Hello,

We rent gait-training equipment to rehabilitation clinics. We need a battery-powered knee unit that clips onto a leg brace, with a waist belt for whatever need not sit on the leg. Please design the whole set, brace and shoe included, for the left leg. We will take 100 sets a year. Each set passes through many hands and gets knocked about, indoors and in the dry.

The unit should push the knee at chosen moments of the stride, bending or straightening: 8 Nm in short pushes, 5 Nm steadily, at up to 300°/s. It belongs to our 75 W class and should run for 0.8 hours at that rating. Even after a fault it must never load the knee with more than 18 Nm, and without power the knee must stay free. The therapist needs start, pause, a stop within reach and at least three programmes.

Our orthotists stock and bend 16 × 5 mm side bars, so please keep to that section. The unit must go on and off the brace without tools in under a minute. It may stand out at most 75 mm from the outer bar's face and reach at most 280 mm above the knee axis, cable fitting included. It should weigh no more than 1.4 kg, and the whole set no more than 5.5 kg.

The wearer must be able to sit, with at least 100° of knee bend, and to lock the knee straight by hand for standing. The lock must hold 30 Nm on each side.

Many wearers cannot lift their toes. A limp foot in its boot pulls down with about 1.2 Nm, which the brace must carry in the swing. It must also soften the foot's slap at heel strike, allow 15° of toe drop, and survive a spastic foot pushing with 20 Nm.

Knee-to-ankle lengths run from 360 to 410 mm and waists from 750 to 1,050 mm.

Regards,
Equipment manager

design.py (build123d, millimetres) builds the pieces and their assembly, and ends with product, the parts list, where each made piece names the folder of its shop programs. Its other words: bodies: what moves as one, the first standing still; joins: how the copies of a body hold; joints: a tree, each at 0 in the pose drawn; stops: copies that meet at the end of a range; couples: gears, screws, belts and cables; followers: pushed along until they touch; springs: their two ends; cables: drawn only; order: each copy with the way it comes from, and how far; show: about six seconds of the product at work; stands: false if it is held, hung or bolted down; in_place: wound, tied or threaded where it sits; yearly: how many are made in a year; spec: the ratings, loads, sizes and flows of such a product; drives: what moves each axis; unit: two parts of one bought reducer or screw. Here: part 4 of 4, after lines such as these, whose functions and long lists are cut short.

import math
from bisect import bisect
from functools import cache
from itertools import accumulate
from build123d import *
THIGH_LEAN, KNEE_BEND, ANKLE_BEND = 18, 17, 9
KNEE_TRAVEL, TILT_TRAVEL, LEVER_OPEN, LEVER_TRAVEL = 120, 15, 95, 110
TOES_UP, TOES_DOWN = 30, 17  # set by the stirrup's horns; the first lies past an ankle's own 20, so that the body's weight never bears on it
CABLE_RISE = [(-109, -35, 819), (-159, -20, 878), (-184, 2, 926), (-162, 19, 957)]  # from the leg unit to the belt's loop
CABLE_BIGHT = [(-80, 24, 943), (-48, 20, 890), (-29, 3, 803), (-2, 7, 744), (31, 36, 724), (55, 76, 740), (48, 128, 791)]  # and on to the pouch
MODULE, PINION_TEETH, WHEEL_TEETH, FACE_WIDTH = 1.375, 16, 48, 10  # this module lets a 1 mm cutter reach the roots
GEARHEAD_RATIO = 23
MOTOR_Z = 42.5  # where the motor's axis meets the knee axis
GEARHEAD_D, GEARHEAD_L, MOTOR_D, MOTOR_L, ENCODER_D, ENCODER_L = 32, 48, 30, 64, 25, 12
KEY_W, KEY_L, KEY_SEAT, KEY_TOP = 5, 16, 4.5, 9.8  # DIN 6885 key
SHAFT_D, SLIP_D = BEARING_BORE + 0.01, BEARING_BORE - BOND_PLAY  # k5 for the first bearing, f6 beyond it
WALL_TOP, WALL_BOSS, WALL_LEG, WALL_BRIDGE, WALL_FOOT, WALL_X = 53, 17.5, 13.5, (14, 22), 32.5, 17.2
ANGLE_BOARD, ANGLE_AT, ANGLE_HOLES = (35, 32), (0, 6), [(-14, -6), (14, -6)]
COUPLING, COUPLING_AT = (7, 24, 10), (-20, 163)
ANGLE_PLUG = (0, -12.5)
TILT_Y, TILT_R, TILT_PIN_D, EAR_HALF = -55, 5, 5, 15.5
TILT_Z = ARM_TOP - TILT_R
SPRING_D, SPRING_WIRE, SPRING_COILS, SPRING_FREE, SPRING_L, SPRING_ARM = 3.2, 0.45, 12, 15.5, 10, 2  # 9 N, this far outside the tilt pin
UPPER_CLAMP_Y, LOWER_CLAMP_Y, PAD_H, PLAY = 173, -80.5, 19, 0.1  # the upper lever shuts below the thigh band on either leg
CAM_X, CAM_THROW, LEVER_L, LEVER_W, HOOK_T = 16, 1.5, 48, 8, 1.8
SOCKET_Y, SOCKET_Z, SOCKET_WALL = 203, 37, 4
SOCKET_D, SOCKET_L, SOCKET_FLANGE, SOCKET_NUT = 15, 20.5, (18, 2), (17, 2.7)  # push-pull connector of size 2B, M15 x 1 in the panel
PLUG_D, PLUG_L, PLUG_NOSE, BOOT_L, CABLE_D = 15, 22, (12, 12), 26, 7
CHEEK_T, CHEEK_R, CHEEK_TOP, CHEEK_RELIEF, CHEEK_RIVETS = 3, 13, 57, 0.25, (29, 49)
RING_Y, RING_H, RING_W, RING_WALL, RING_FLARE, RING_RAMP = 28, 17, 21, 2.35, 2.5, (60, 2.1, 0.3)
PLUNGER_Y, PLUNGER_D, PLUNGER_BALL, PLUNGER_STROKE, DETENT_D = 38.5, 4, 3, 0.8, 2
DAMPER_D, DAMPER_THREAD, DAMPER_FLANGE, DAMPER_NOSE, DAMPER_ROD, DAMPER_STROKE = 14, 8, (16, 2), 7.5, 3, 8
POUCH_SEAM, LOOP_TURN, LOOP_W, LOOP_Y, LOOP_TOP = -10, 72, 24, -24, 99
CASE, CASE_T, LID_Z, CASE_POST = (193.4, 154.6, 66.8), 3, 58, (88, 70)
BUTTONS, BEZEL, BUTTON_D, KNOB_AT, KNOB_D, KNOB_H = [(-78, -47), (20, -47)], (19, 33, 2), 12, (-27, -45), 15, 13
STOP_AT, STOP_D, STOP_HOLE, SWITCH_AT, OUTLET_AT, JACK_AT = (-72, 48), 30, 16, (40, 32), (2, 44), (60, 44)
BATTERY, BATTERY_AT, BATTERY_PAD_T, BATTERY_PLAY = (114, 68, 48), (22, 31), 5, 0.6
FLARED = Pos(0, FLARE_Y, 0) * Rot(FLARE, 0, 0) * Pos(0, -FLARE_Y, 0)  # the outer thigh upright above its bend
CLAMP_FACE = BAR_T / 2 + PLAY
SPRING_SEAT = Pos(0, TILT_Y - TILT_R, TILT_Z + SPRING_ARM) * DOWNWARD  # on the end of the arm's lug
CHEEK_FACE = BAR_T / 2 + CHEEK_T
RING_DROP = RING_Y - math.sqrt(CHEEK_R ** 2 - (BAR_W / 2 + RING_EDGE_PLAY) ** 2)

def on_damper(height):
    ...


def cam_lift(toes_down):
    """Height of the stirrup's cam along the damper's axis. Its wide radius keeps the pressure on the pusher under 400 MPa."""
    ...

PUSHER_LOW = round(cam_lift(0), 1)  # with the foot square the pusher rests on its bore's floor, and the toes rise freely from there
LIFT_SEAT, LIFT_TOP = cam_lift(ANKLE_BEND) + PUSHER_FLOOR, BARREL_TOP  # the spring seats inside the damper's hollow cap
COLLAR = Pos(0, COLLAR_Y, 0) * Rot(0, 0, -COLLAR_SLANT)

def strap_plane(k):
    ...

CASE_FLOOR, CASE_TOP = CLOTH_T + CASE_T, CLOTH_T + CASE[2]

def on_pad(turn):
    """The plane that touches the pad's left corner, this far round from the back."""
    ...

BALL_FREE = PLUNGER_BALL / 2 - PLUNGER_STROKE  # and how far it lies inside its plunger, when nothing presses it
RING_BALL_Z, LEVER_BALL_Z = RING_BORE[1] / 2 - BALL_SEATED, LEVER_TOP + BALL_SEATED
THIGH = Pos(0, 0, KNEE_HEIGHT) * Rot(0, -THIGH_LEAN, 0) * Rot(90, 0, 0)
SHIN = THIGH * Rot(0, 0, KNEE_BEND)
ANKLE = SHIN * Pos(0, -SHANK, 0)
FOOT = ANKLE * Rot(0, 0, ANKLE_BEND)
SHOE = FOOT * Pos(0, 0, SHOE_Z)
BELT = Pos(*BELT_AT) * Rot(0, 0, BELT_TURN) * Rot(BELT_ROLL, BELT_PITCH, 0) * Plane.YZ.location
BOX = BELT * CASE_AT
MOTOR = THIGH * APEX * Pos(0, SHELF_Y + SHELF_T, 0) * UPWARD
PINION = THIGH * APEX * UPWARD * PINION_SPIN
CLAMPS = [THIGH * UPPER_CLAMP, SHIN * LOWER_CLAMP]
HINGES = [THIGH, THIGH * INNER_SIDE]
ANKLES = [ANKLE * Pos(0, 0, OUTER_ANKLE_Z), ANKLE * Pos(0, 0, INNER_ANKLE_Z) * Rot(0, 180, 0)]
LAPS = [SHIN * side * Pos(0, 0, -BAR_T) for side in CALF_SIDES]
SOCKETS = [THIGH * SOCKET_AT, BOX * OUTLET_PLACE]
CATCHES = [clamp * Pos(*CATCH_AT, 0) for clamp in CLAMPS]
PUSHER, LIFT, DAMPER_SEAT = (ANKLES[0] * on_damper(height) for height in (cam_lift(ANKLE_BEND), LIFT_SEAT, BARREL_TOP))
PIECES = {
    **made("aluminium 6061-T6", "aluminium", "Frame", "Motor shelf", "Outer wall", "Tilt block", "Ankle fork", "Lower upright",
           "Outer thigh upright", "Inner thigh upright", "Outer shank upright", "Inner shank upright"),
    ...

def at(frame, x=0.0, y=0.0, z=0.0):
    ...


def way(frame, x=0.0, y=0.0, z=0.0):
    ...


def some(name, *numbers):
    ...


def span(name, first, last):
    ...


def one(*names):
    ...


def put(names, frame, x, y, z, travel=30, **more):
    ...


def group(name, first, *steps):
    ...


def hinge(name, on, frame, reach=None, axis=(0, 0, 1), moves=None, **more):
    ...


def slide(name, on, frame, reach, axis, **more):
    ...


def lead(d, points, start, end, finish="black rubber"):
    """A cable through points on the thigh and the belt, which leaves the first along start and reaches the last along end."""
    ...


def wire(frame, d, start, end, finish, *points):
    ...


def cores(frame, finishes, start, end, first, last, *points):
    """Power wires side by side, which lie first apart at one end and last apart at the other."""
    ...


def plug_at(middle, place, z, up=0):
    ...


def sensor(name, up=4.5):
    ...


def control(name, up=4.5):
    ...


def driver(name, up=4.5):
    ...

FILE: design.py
def brace_side(k, name):
    """One side of the brace from thigh to ankle: k is 1 outside and 2 inside."""
    frame, shin, lap = HINGES[k - 1], HINGES[k - 1] * Rot(0, 0, KNEE_BEND * (3 - 2 * k)), LAPS[k - 1]
    pivot = [put(one("Ball stud"), frame, 0, 0, 1), put(one("Ball bolt"), frame, 0, 0, 1)] if k == 1 else [put(one("Pivot screw"), frame, 0, 0, 1)]
    return group(
        name.lower() + " side", one(f"{name} thigh upright"),
        put(some("Inner cheek", k), frame, 0, 0, -1), put(some("Outer cheek", k), frame, 0, 0, 1), put(some("Cheek rivet", k), frame, 0, 0, 1),
        put(some("Plunger", k) + some("Plunger ball", k), frame, 0, 0, 1),
        {"put": some("Lock ring", k), "path": [way(frame, 0, CHEEK_TOP - RING_Y + 1, 0), way(frame * FLARED, 0, 210, 0)],
         "aside": {f"Plunger ball-{k}": way(frame, 0, 0, -0.8)}},
        put(some("Stop rivet", k), frame, 0, 0, 1),
        group(name.lower() + " shank", one(f"{name} shank upright"), put(some("Hinge bush", k), frame, 0, 0, 1)),
        put([f"@{name.lower()} shank"], shin, 0, -1, 0, 50), put(one(("Stud sleeve", "Pivot sleeve")[k - 1]), frame, 0, 0, -1), *pivot,
        put(some("Lower upright", k), lap, 0, 0, -1), put(span("Lap screw", 2 * k - 1, 2 * k), lap, 0, 0, 1),
        put([("@outer joint", "Ankle fork-1")[k - 1]], lap, 0, 0, -1), put(span("Ankle screw", 3 * k - 2, 3 * k), lap, 0, 0, 1))


def fit_lever(k):
    pivot = CLAMPS[k - 1] * Pos(CAM_X, 0, 0)
    return [put(some("Cam lever", k), pivot, 1, 0, 0, 70, turn={"at": at(pivot), "axis": way(pivot, 0, 0, 1), "angle": LEVER_OPEN},
                aside={f"Lever ball-{k}": way(pivot, 0, 0, 0.5)}),
            put(some("Cam shaft", k), pivot, 0, 0, -1, 18)]


def fit_roller(k):
    return [group(f"roller {k}", some("Roller hub", k), put(some("Roller", k), CLAMPS[k - 1], 0, 0, 1)), put([f"@roller {k}"], CLAMPS[k - 1], 0, 0, -1),
            put(some("Roller shaft", k), CLAMPS[k - 1], 0, 0, -1), put(some("Lever plunger", k) + some("Lever ball", k), CLAMPS[k - 1], 0, 0, -1)]


SHOE_PIECES = one("Welt", "Midsole", "Cushion", "Outsole", "Outer quarter", "Inner quarter", "Toe cap", "Back strap", "Tongue", "Insole",
                  "Footbed", "Ankle strap", "Instep strap", "Toe strap", "Heel band", "Collar strap")
PUSHER_RANGE = [PUSHER_LOW - cam_lift(ANKLE_BEND), PUSHER_LOW + DAMPER_STROKE - cam_lift(ANKLE_BEND)]
UP, DOWN, RIGHT, LEFT, OUT, IN = (0, 1, 0), (0, -1, 0), (1, 0, 0), (-1, 0, 0), (0, 0, 1), (0, 0, -1)
BEVEL_RATIO = WHEEL_TEETH / PINION_TEETH
LOOP = BELT * on_pad(LOOP_TURN) * Pos(0, LOOP_Y, CABLE_D / 2 + 1)
BOOT_END = PLUG_L + BOOT_L
POLES, SWITCHED, PHASES = ("red plastic", "black plastic"), ("red plastic", "red plastic"), ("red plastic", "white plastic", "black plastic")
ALONG, ACROSS = (4, 0, 0), (0, 4, 0)  # from pin to pin of a power plug
SOCKET_TAIL, OUTLET_TAIL, BUTTON_TAIL, STOP_TAIL = SOCKET_Y - SOCKET_L, SOCKET_L - CASE[1] / 2, CASE_TOP - 20, CASE_TOP - 28

product = {
    "name": "Gait trainer: powered knee unit, waist belt and leg brace",
    "yearly": 100,
    "pieces": PIECES,
    "stands": False,
    "bodies": {
        "thigh": one("Frame"),
        "shank": [*one("Bevel wheel", "Knee shaft", "Key", "Circlip", "Magnet", "Drive arm", "Socket liner", "Tilt spring"), *span("Mesh shim", 1, 2),
                  *one("Outer shank upright", "Inner shank upright", "Calf band", "Calf cuff", "Calf lining", "Calf strap"),
                  *one("Ankle body", "Ankle fork", "Ankle cap", "Cap screw", "Damper", "Lifting spring", "Grease screw", "Body screw"),
                  *span("Bearing inner ring", 1, 2), *span("Arm dowel", 1, 2), *span("Arm screw", 1, 4), *span("Lower upright", 1, 2),
                  *span("Band screw", 9, 12), *span("Hinge bush", 1, 2),
                  *span("Lap screw", 1, 4), *span("Ankle screw", 1, 6), *span("Pivot sleeve", 2, 3), "Pivot screw-2"],
        "pinion": one("Bevel pinion", "Gearhead output", "Pinion key", "Set screw"),
        "rotor": one("Motor rotor"),
        "clamp tilt": [*one("Tilt block", "Tilt pin", "Pin clip"), "Cam shaft-2", "Roller shaft-2", "Roller-2", "Roller hub-2", "Lever plunger-2"],
        "upper lever": ["Cam lever-1"], "lower lever": ["Cam lever-2"], "upper catch": ["Lever ball-1"], "lower catch": ["Lever ball-2"],
        "outer lock": ["Lock ring-1"], "inner lock": ["Lock ring-2"], "outer detent": ["Plunger ball-1"], "inner detent": ["Plunger ball-2"],
        "foot": ["Stirrup-1", *SHOE_PIECES, *span("Sole screw", 1, 6), *span("Sole washer", 1, 6), *span("Sole spacer", 1, 6),
                 *span("Ankle bush", 1, 2)],
        "pusher": one("Pusher"), "damper": one("Damper rod"),
    },
    # Set screws, clamp shafts, pivot screws, ball bolt and the screws of drive and brace get medium threadlocker
    "joins": [
        *[[name, "Frame-1", "press"] for name in ("Bearing outer ring-1", *span("Foot dowel", 1, 2))],
        ["Bevel pinion-1", "Gearhead output-1", "glue"], ["Bevel wheel-1", "Knee shaft-1", "glue"],
        *[[name, "Knee shaft-1", "press"] for name in ("Bearing inner ring-1", *span("Arm dowel", 1, 2))],
        *[[name, "Motor shelf-1", "press"] for name in span("Wall dowel", 1, 2)],
        ["Lever plunger-1", "Frame-1", "press"], ["Lever plunger-2", "Tilt block-1", "press"],
        *[[f"Roller-{k}", f"Roller hub-{k}", "glue"] for k in (1, 2)], *[[f"Plug-{k}", f"Socket-{k}", "snap"] for k in (1, 2)],
        ["Magnet-1", "Knee shaft-1", "glue"], ["Circlip-1", "Knee shaft-1", "snap"], ["Socket liner-1", "Drive arm-1", "press"],
        ["Motor coupling-1", "Frame-1", "glue"],
        *[[name, "Main cover-1", "glue"] for name in one("Rim", "Face panel", "Nameplate", "Lamp lens")],
        # The inserts are knurled and melted in
        *[[name, "Main cover-1", "press"] for name in span("Insert", 1, 5)], *[[name, "Case-1", "press"] for name in span("Insert", 6, 9)],
        *[[f"{name}-{k}", f"Inner cheek-{k}", "stake"] for name in ("Cheek rivet", "Stop rivet") for k in (1, 2)],
        ["Plunger-1", "Outer thigh upright-1", "press"], ["Plunger-2", "Inner thigh upright-1", "press"],
        ["Pinion bush-1", "Outer wall-1", "press"], *[[name, "Stirrup-1", "press"] for name in span("Ankle bush", 1, 2)],
        ["Hinge bush-1", "Outer shank upright-1", "press"], ["Hinge bush-2", "Inner shank upright-1", "press"],
        *[["Thigh cuff-1", name, "glue"] for name in one("Lower thigh band", "Upper thigh band")], ["Calf cuff-1", "Calf band-1", "glue"],
        # Each strap of cuffs and shoe is sewn at one end and closes by hook and loop at the other
        *[[name, "Thigh cuff-1", "sew"] for name in one("Thigh lining", "Upper thigh strap", "Lower thigh strap")],
        *[[name, "Calf cuff-1", "sew"] for name in one("Calf lining", "Calf strap")],
        *[[name, "Inner quarter-1", "sew"] for name in one("Ankle strap", "Instep strap", "Toe strap", "Collar strap")],
        ["Tongue-1", "Toe cap-1", "sew"], ["Footbed-1", "Insole-1", "glue"],
        *[[name, side, "sew"] for name in one("Toe cap", "Back strap", "Heel band", "Welt") for side in one("Outer quarter", "Inner quarter")],
        ["Toe cap-1", "Welt-1", "sew"], ["Insole-1", "Welt-1", "glue"], ["Welt-1", "Midsole-1", "glue"],
        ["Midsole-1", "Cushion-1", "glue"], ["Cushion-1", "Outsole-1", "glue"],
        *[[name, "Belt band-1", "sew"] for name in (*span("Waist strap", 1, 2), *one("Belt pad", "Cable loop", "Pouch", "Pouch bottom", "Zip"))],
        *[[name, "Pouch-1", "sew"] for name in one("Pouch bottom", "Pouch end", "Flap", "Red tab")], ["Flap strap-1", "Flap-1", "sew"],
        ["Zip-1", "Pouch end-1", "sew"],
        *[[name, "Chassis-1", "press"] for name in span("Standoff", 1, 8)],
        ["Knob-1", "Mode switch-1", "press"], ["Main switch-1", "Case-1", "snap"], ["Battery pad-1", "Battery-1", "glue"],
        ["Heat pad-1", "Chassis-1", "glue"],
    ],
    "joints": [
        hinge("knee", "thigh", THIGH, [-KNEE_BEND, KNEE_TRAVEL - KNEE_BEND], moves="shank"),
        hinge("pinion", "thigh", MOTOR),
        hinge("rotor", "thigh", MOTOR),
        hinge("ankle", "shank", ANKLE, [-TOES_UP - ANKLE_BEND, TOES_DOWN - ANKLE_BEND], moves="foot", holds_by="load"),
        slide("pusher", "shank", PUSHER, PUSHER_RANGE, OUT),
        slide("damper", "shank", DAMPER_SEAT * Pos(0, 0, -2 * DAMPER_THREAD), PUSHER_RANGE, OUT),
        # Off the brace its spring swings it as far the other way; on it, the upright is in the way
        hinge("clamp tilt", "shank", SHIN * Pos(0, TILT_Y, TILT_Z), [0, TILT_TRAVEL], LEFT, after={"lower lever": LEVER_OPEN},
              holds_by=["Cam lever-2", "Outer shank upright-1"]),
        hinge("upper lever", "thigh", CLAMPS[0] * Pos(CAM_X, 0, 0), [0, LEVER_TRAVEL], holds_by=["Cam lever-1", "Outer thigh upright-1"]),
        hinge("lower lever", "clamp tilt", CLAMPS[1] * Pos(CAM_X, 0, 0), [0, LEVER_TRAVEL], holds_by=["Cam lever-2", "Outer shank upright-1"]),
        *[slide(f"{side} catch", on, catch * Pos(0, 0, LEVER_BALL_Z), [CLAMP_FACE + BALL_FREE - LEVER_BALL_Z + k * PLUNGER_STROKE for k in (0, 1)], OUT)
          for side, on, catch in zip(("upper", "lower"), ("thigh", "clamp tilt"), CATCHES)],
        # Raised, a ring is held by its sprung ball with about 6 N; pushed past it, it drops by its own weight
        *[slide(f"{side} lock", "thigh", frame * Pos(0, RING_Y, 0), [-RING_DROP, 0], UP, after={"knee": -KNEE_BEND}, holds_by="hand")
          for side, frame in zip(("outer", "inner"), HINGES)],
        *[slide(f"{side} detent", "thigh", frame * Pos(0, PLUNGER_Y, RING_BALL_Z),
                [CHEEK_FACE - BALL_FREE - RING_BALL_Z - k * PLUNGER_STROKE for k in (1, 0)], OUT)
          for side, frame in zip(("outer", "inner"), HINGES)],
    ],
    "stops": [
        {"joint": "knee", "at": -KNEE_BEND, "between": ["Outer shank upright-1", "Outer thigh upright-1"]},
        *[{"joint": "ankle", "at": angle - ANKLE_BEND, "between": ["Stirrup-1", fork]}
          for angle, fork in ((-TOES_UP, "Ankle body-1"), (TOES_DOWN, "Ankle body-1"), (TOES_DOWN, "Ankle fork-1"))],
        *[{"joint": "pusher", "at": end, "between": ["Pusher-1", stop]} for end, stop in zip(PUSHER_RANGE, one("Ankle body", "Damper"))],
        {"joint": "clamp tilt", "at": TILT_TRAVEL, "between": ["Tilt block-1", "Drive arm-1"]},
        *[{"joint": f"{side} lever", "at": 0, "between": [f"Cam lever-{k}", f"Roller shaft-{k}"]} for k, side in ((1, "upper"), (2, "lower"))],
        *[{"joint": f"{side} lock", "at": place, "between": [f"Lock ring-{k}", f"{stop}-{k}"]}
          for k, side in ((1, "outer"), (2, "inner")) for place, stop in ((0, "Stop rivet"), (-RING_DROP, "Outer cheek"))],
    ],
    "couples": [
        {"follows": "pinion", "drive": "knee", "ratio": BEVEL_RATIO, "between": ["Bevel pinion-1", "Bevel wheel-1"]},
        {"follows": "rotor", "drive": "pinion", "ratio": GEARHEAD_RATIO, "between": ["Motor rotor-1", "Gearhead output-1"], "unit": True},
    ],
    "followers": [
        {"joint": "pusher", "between": ["Pusher-1", "Stirrup-1"], "toward": -1},
        {"joint": "damper", "between": ["Damper rod-1", "Pusher-1"], "toward": -1},
        *[{"joint": f"{side} catch", "between": [f"Lever ball-{k}", f"Cam lever-{k}"], "toward": -1} for k, side in ((1, "upper"), (2, "lower"))],
        *[{"joint": f"{side} detent", "between": [f"Plunger ball-{k}", f"Lock ring-{k}"], "toward": 1} for k, side in ((1, "outer"), (2, "inner"))],
    ],
    "springs": [{"copy": "Tilt spring-1", "from": ["shank", at(SHIN * SPRING_SEAT)], "to": ["clamp tilt", at(SHIN * SPRING_SEAT, z=SPRING_L)]},
                {"copy": "Lifting spring-1", "from": ["pusher", at(LIFT)], "to": ["shank", at(ANKLES[0] * on_damper(LIFT_TOP))]}],
    # Driving, 0.107 Nm x 23 x 0.85 x 3 x 0.95 is 5.9 Nm at the rated 3.7 A, and 9 Nm at the controller's limit of 5.6 A. Braking, the losses help,
    # so the limit there is 3.6 A for the same 9 Nm. At the very worst the bridges open at 6.2 A: 15.3 Nm, which puts 4.8 Nm on the gearhead and
    # 190 N on the lower clamp.
    "drives": [{"joint": "knee", "by": ["Motor stator-1", "Motor rotor-1"], "rated": 5.9, "peak": 9, "speed": 350, "brake": False}],
    # Rails: 22.2 V, 10 A from the battery through a 10 A fuse on the control board and the main switch; the motor rail, 22.2 V, 5.6 A,
    #   from there through the stop button to the driver board; 12 V, 70 mA on the driver board for its gate drivers and comparators; 5 V, 0.5 A from the
    #   control board's converter, fed by battery or charger; 3.3 V, 0.1 A from a regulator on each of the control, driver and sensor boards.
    # Motor: the driver board's three half bridges at 40 kHz, by the phase leads, three cores of the main cable on 6.5 A contacts, and the motor coupling.
    #   Each phase has a shunt that reads both ways; a suppressor diode takes what is left in the winding when the bridges open.
    # Enable line: whatever the program does, it is pulled low beyond 6.2 A either way, above 28 V on the motor rail, above 110 C in the winding, by a
    #   charger in the jack, and by the watchdog. A latch then keeps it low and the knee free; the program reads it, and arms it again on the start button.
    # Hall sensors, winding thermistor and motor encoder: 5 V; their leads plug into the sensor board, and six cores take their signals to the control board.
    # Attitude sensor, knee angle sensor and lamp: the sensor board's microcontroller (the last two by the angle lead), and the cable's CAN pair.
    # Stop button: one pole in the motor rail and one in the enable line, which drops the latch.
    # Power plugs, one series each, so that no two leads can be swapped: battery XT30, main switch Mini-Fit, stop button NV, motor rail VH, jack XA.
    # Buttons and mode switch: inputs of the control board. The leads from cover and lid lie in loops, so that both lift 80 clear while plugged.
    # Charging jack: for the six-cell charger that is sold with the pack (25.2 V, 1.5 A, constant current then constant voltage, with cut-off). It reaches
    #   the battery through a 3 A fuse, a diode and an electronic fuse, which holds any supply to 2 A, and opens above 26 V or when the pack's thermistor,
    #   on a lead of its own, reads under 0 or over 45 C. There is no brake and no fan.
    "cables": [
        lead(CABLE_D, [at(SOCKETS[0], 0, 0, BOOT_END), *CABLE_RISE, at(LOOP), *CABLE_BIGHT, at(SOCKETS[1], 0, 0, BOOT_END)], way(SOCKETS[0], *OUT),
             way(SOCKETS[1], *IN)),
        *cores(THIGH, PHASES, (-1, -0.3, 0.4), UP, (0, 0, 2.2), (0, 0, 3), (-2, SOCKET_TAIL, SOCKET_Z), (-14, 177, 44), (-22, 162, 51), (-21, 120, 51),
               (-20, 102, 50), (-28, 91, 45), (-35, 101, 37), (-27, 124, 31), (COUPLING_AT[0], COUPLING_AT[1] - 12, 30)),
        *cores(THIGH, PHASES, (-1, 0.3, 0), DOWN, (0, 0, 2.2), (0, 0, 3), (-14.5, 156, 40), (-29, 163, 40), (-35, 175, 36), (-28, 183, 31),
               (COUPLING_AT[0], COUPLING_AT[1] + 12, 30)),
        wire(THIGH, 3, (1, -0.2, 0.3), IN, "grey plastic", (2, SOCKET_TAIL, SOCKET_Z), (17, 177, 40), (21, 158, 39), (20, 136, 46), (17, 116, 54),
             (24, 104, 49), (33, 112, 40), (33, 133, 41), sensor("link")),
        wire(THIGH, 2, (1, -1, 0), IN, "grey plastic", (14, 156, 48), (23, 146, 49), sensor("hall", 13), sensor("hall")),
        wire(THIGH, 2, RIGHT, IN, "grey plastic", (ENCODER_D / 2, 169, MOTOR_Z), (24, 162, 50), (28, 140, 53), sensor("encoder", 14), sensor("encoder")),
        wire(THIGH, 2, DOWN, IN, "grey plastic", plug_at(ANGLE_AT, (ANGLE_PLUG[0], ANGLE_PLUG[1] - 3), WALL_TOP, 1.5), (3, -16, 54.5), (13, -20, 48),
             (24, -8, 45), (27, 30, 44),
             (27.5, 64, 42), sensor("angle")),
        *cores(BOX, POLES[::-1], LEFT, IN, (0, 0, 3), ALONG, (BATTERY_AT[0] - BATTERY[0] / 2, 6, 38), (-52, 2, 42), (-63, -11, 35), control("battery")),
        wire(BOX, 2, LEFT, IN, "grey plastic", (BATTERY_AT[0] - BATTERY[0] / 2, 14, 43), (-54, 11, 48), (-70, -8, 48), (-76, -22, 36), control("pack")),
        *cores(BOX, SWITCHED, RIGHT, IN, (0, 7, 0), ALONG, (17.1 - CASE[0] / 2, *SWITCH_AT), (-67, 30, 30), (-56, 6, 30),
               (-47, -10, 33), control("main")),
        *cores(BOX, SWITCHED, IN, IN, ALONG, ALONG, (*STOP_AT, STOP_TAIL), (-70, 54, 28), (-59, 65, 22), (-47, 55, 22), (-44, 30, 22), (-45, 6, 28),
               (-39, -11, 36), control("stop")),
        wire(BOX, 2, IN, IN, "grey plastic", (STOP_AT[0] - 5, STOP_AT[1] + 3, STOP_TAIL), (-83, 54, 33), (-89, 58, 41), (-78, 63, 52), (-55, 56, 54),
             (-40, -8, 54), (-27, -23, 42), control("halt")),
        *cores(BOX, POLES, UP, IN, ALONG, (2.5, 0, 0), (JACK_AT[0], 15 - CASE[1] / 2, JACK_AT[1]), (48, -32, 48), (4, -20, 42), control("jack")),
        *cores(BOX, POLES, OUT, IN, ALONG, ALONG, control("power"), (-10, -13, 47), (38, -13, 47), driver("power")),
        wire(BOX, 3, OUT, IN, "grey plastic", control("drive"), (4.5, -38, 29), (13.5, -36, 38), (22.5, -38, 29), driver("drive")),
        *cores(BOX, PHASES, OUT, DOWN, ACROSS, (0, 0, 2.2), driver("phases"), (74, -38, 37), (28, -30, 43), (9, -39, 45),
               (OUTLET_AT[0] + 2, OUTLET_TAIL, OUTLET_AT[1])),
        wire(BOX, 3, OUT, DOWN, "grey plastic", control("link"), (-9, -49, 28), (-7, -40, 36), (-2, -47, 44), (OUTLET_AT[0] - 2, OUTLET_TAIL, OUTLET_AT[1])),
        wire(BOX, 2, IN, IN, "grey plastic", (*BUTTONS[0], BUTTON_TAIL), (-82, -38, 41), (-90, 0, 41), (-81, 11, 41), (-73, 0, 41), (-68, -48, 33),
             control("start")),
        wire(BOX, 2.5, IN, IN, "grey plastic", (*KNOB_AT, CASE_TOP - CASE_T - 14), (-34, -39, 41), (-50, -27, 46), (-64, -37, 50), (-58, -64, 46),
             (-40, -66, 40), (-34, -53, 35), (-46, -47, 31), control("mode")),
        wire(BOX, 2, IN, IN, "grey plastic", (*BUTTONS[1], BUTTON_TAIL), (28, -48, 39), (46, -57, 34), (40, -70, 30), (0, -70, 29), (-30, -68, 29),
             control("pause")),
    ],

    "order": [
        # The brace.
        group("outer joint", one("Ankle body"), put(one("Pusher"), PUSHER, *OUT, 65), put(one("Lifting spring"), PUSHER, *OUT, 65),
              put(one("Damper", "Damper rod"), PUSHER, *OUT, 65), put(one("Grease screw", "Body screw"), ANKLES[0], *OUT)),
        brace_side(1, "Outer"), {"put": ["@outer side"]},
        put(one("Lower thigh band", "Upper thigh band"), THIGH, 1, 0, 0, 60), put(one("Calf band"), SHIN, 1, 0, 0, 60),
        put(some("Band screw", 1, 2, 5, 6), THIGH * FLARED, *OUT), put(span("Band screw", 9, 10), SHIN, *OUT),
        brace_side(2, "Inner"), put(["@inner side"], THIGH, *IN),
        put(some("Band screw", 3, 4, 7, 8), HINGES[1] * FLARED, *OUT), put(span("Band screw", 11, 12), SHIN, *IN),
        group("stirrup", one("Stirrup"), *[put(some("Ankle bush", k), ANKLES[k - 1], *OUT) for k in (1, 2)]),
        put(["@stirrup"], FOOT, *DOWN, 50), put(["Pivot sleeve-2"], ANKLES[0], *IN, 15), put(["Pivot sleeve-3"], ANKLES[1], *IN, 15),
        put(one("Ankle cap"), ANKLES[0], *OUT), put(one("Cap screw"), ANKLES[0], *OUT), put(["Pivot screw-2"], ANKLES[1], *OUT),
        group("upper", one("Inner quarter"), put(one("Back strap", "Insole"), SHOE, *OUT), put(one("Footbed"), SHOE, *OUT, 80),
              put(one("Tongue"), SHOE, *OUT, 50), put(one("Outer quarter"), SHOE, *OUT, 50), put(one("Toe cap"), SHOE * COLLAR, *LEFT),
              *[put(one(name), SHOE * strap_plane(k).location, *OUT, 80)
                for k, name in enumerate(("Ankle strap", "Instep strap", "Toe strap", "Heel band", "Collar strap"))]),
        put(["@upper"], SHOE, -1, 0.02, 0, 120),
        *[put(names, SHOE, *DOWN) for names in (one("Welt"), one("Midsole"), span("Sole spacer", 1, 6), span("Sole washer", 1, 6),
                                               span("Sole screw", 1, 6), one("Cushion"), one("Outsole"))],
        # The leg unit.
        group("wall", one("Outer wall"), put(one("Wave washer"), THIGH, *IN), put(["Bearing outer ring-2", "Bearing inner ring-2"], THIGH, *IN),
              put(one("Pinion bush"), THIGH, *UP, 8)),
        group("gearmotor", one("Gearhead", "Gearhead output", "Motor stator", "Motor rotor", "Motor encoder"), put(one("Pinion key"), PINION, *RIGHT, 10)),
        group("drive head", one("Motor shelf"), put(span("Wall dowel", 1, 2), MOTOR, *IN), put(["@gearmotor"], MOTOR, *OUT),
              put(span("Gearhead screw", 1, 4), MOTOR, *IN), put(one("Bevel pinion"), MOTOR, *IN), put(one("Set screw"), PINION, *RIGHT),
              put(["@wall"], THIGH, *DOWN), put(span("Wall screw", 1, 4), THIGH, *UP, 15)),
        group("arm", one("Drive arm"), put(one("Socket liner"), SHIN, *OUT)),
        group("lower clamp", one("Tilt block"), put(one("Tilt spring"), SHIN, *UP), *fit_roller(2)),
        group("cover", one("Main cover"), put(span("Insert", 1, 5), THIGH, *IN, 8), put(one("Rim"), THIGH, 0, 0.4, 1, 60),
              put(one("Face panel"), THIGH, *OUT),
              put(one("Nameplate", "Lamp lens"), THIGH, *OUT), put(["Socket-1"], THIGH, *UP), put(["Socket nut-1"], THIGH, *DOWN)),
        group("unit", one("Frame"),
              put(["Bearing outer ring-1", "Bearing inner ring-1"], THIGH, *OUT), put(span("Foot dowel", 1, 2), THIGH, *OUT),
              put(one("Knee shaft"), THIGH, *IN, 45),
              put(["Mesh shim-1"], THIGH, *OUT), {"put": one("Key"), "path": [way(SHIN, SHAFT_D / 2 - KEY_SEAT + PLAY), way(SHIN, z=30)]},
              put(one("Bevel wheel"), THIGH, *OUT), put(["Mesh shim-2"], THIGH, *OUT),
              put(["@drive head"], THIGH, *OUT), put(span("Foot screw", 1, 2), THIGH, *IN),
              put(one("Circlip", "Magnet"), THIGH, *OUT), put(one("Angle board", "Sensor board", "Motor coupling"), THIGH, *OUT, 40),
              put(span("Board screw", 1, 4), THIGH, *OUT),
              put(one("Leg-side cover"), THIGH, *IN), put(span("Frame screw", 1, 4), THIGH, *IN), put(["@cover"], THIGH, *OUT, 60),
              put(span("Cover screw", 1, 5), THIGH, *IN),
              put(span("Arm dowel", 1, 2), SHIN, *IN), put(["@arm"], SHIN, *IN), put(span("Arm screw", 1, 4), SHIN, *IN),
              put(["@lower clamp"], SHIN, *DOWN), put(one("Tilt pin"), SHIN, *RIGHT, 40), put(one("Pin clip"), SHIN, *OUT, 12),
              *fit_roller(1)),
        # In use the levers stay on the unit, and are only opened to clip it on
        put(["@unit"], THIGH, *OUT), *fit_lever(1), *fit_lever(2),
        # The cuffs.
        group("thigh cuff", one("Thigh cuff"), put(one("Thigh lining"), THIGH, *UP, 200),
              put(one("Upper thigh strap", "Lower thigh strap"), THIGH, *LEFT, 100)),
        group("calf cuff", one("Calf cuff"), put(one("Calf lining"), SHIN, *UP, 70), put(one("Calf strap"), SHIN, *LEFT, 100)),
        put(["@calf cuff"], SHIN, *LEFT, 160), put(["@thigh cuff"], THIGH, *UP, 200),
        # The belt.
        group("lid", one("Lid"), put(span("Bezel", 1, 2) + one("Stop button"), BELT, *OUT, 35), put(span("Button", 1, 2), BELT, *OUT),
              put([*span("Panel nut", 1, 2), *one("Stop button nut", "Mode switch")], BELT, *IN, 35), put(one("Mode switch nut"), BELT, *OUT),
              put(one("Knob"), BELT, *OUT)),
        group("chassis", one("Chassis"), put(span("Standoff", 1, 8), BELT, *IN), put(one("Heat pad"), BELT, *OUT),
              put(one("Control board", "Driver board"), BELT, *OUT), put(span("Post screw", 1, 8), BELT, *OUT)),
        group("case", one("Case"), put(span("Insert", 6, 9), BELT, *OUT), put(["@chassis"], BELT, *OUT, 60), put(span("Chassis screw", 1, 4), BELT, *IN),
              put(one("Battery"), BELT, *OUT, 60), put(one("Battery pad"), BELT, *OUT), put(one("Main switch"), BELT, *LEFT),
              put(one("Charging jack"), BELT, *DOWN),
              put(one("Jack nut"), BELT, *UP, 15), put(["Socket-2"], BELT, *DOWN), put(["Socket nut-2"], BELT, *UP), put(["@lid"], BELT, *OUT, 40),
              put(span("Lid screw", 1, 4), BELT, *OUT)),
        group("belt", one("Belt pad"), put(one("Belt band"), BELT, *OUT, 170), put(one("Pouch"), BELT, *OUT), put(one("Pouch bottom"), BELT, *OUT),
              put(one("Pouch end"), BELT, -1, 0, 1), put(one("Zip"), BELT, -1, 0, 1), put(one("Cable loop"), LOOP, *OUT),
              put(one("Clasp body", "Clasp tongue"), BELT, *IN), {"put": span("Waist strap", 1, 2), "in_place": "threaded"},
              put(["@case"], BELT, *RIGHT, 210), put(one("Flap"), BELT, *RIGHT, 70), put(one("Buckle"), BELT, *OUT),
              {"put": one("Red tab", "Flap strap"), "in_place": "threaded"}),
        put(["@belt"], BELT, *UP, 100),
        *[put([f"Plug-{k}", f"Plug boot-{k}"], SOCKETS[k - 1], *OUT) for k in (1, 2)],
    ],
    "show": 2 * [
        {"move": {"knee": 65 - KNEE_BEND, "ankle": -ANKLE_BEND}, "seconds": 0.7},
        {"move": {"knee": -KNEE_BEND, "ankle": -ANKLE_BEND}, "seconds": 0.7},
        {"move": {"knee": 15 - KNEE_BEND, "ankle": 10 - ANKLE_BEND}, "seconds": 0.4},
        {"move": {"knee": 5 - KNEE_BEND, "ankle": -13 - ANKLE_BEND}, "seconds": 0.7},
        {"move": {"knee": 0, "ankle": 0}, "seconds": 0.5},
    ],
    "spec": {
        "grams": 4860,  # 1200 for the leg unit and 1960 for the belt with its cable; 1700 for the brace with its shoe is an estimate
        "volts": 22.2, "watts": 75, "run_hours": 0.8,  # at the motor's full rating; in walking it draws about a third of that
        "loads": [{"joint": "knee", "newton_metres": 15.3}, {"joint": "ankle", "newton_metres": 20}],  # braking at the trip; a spastic foot on its stops
    },
}
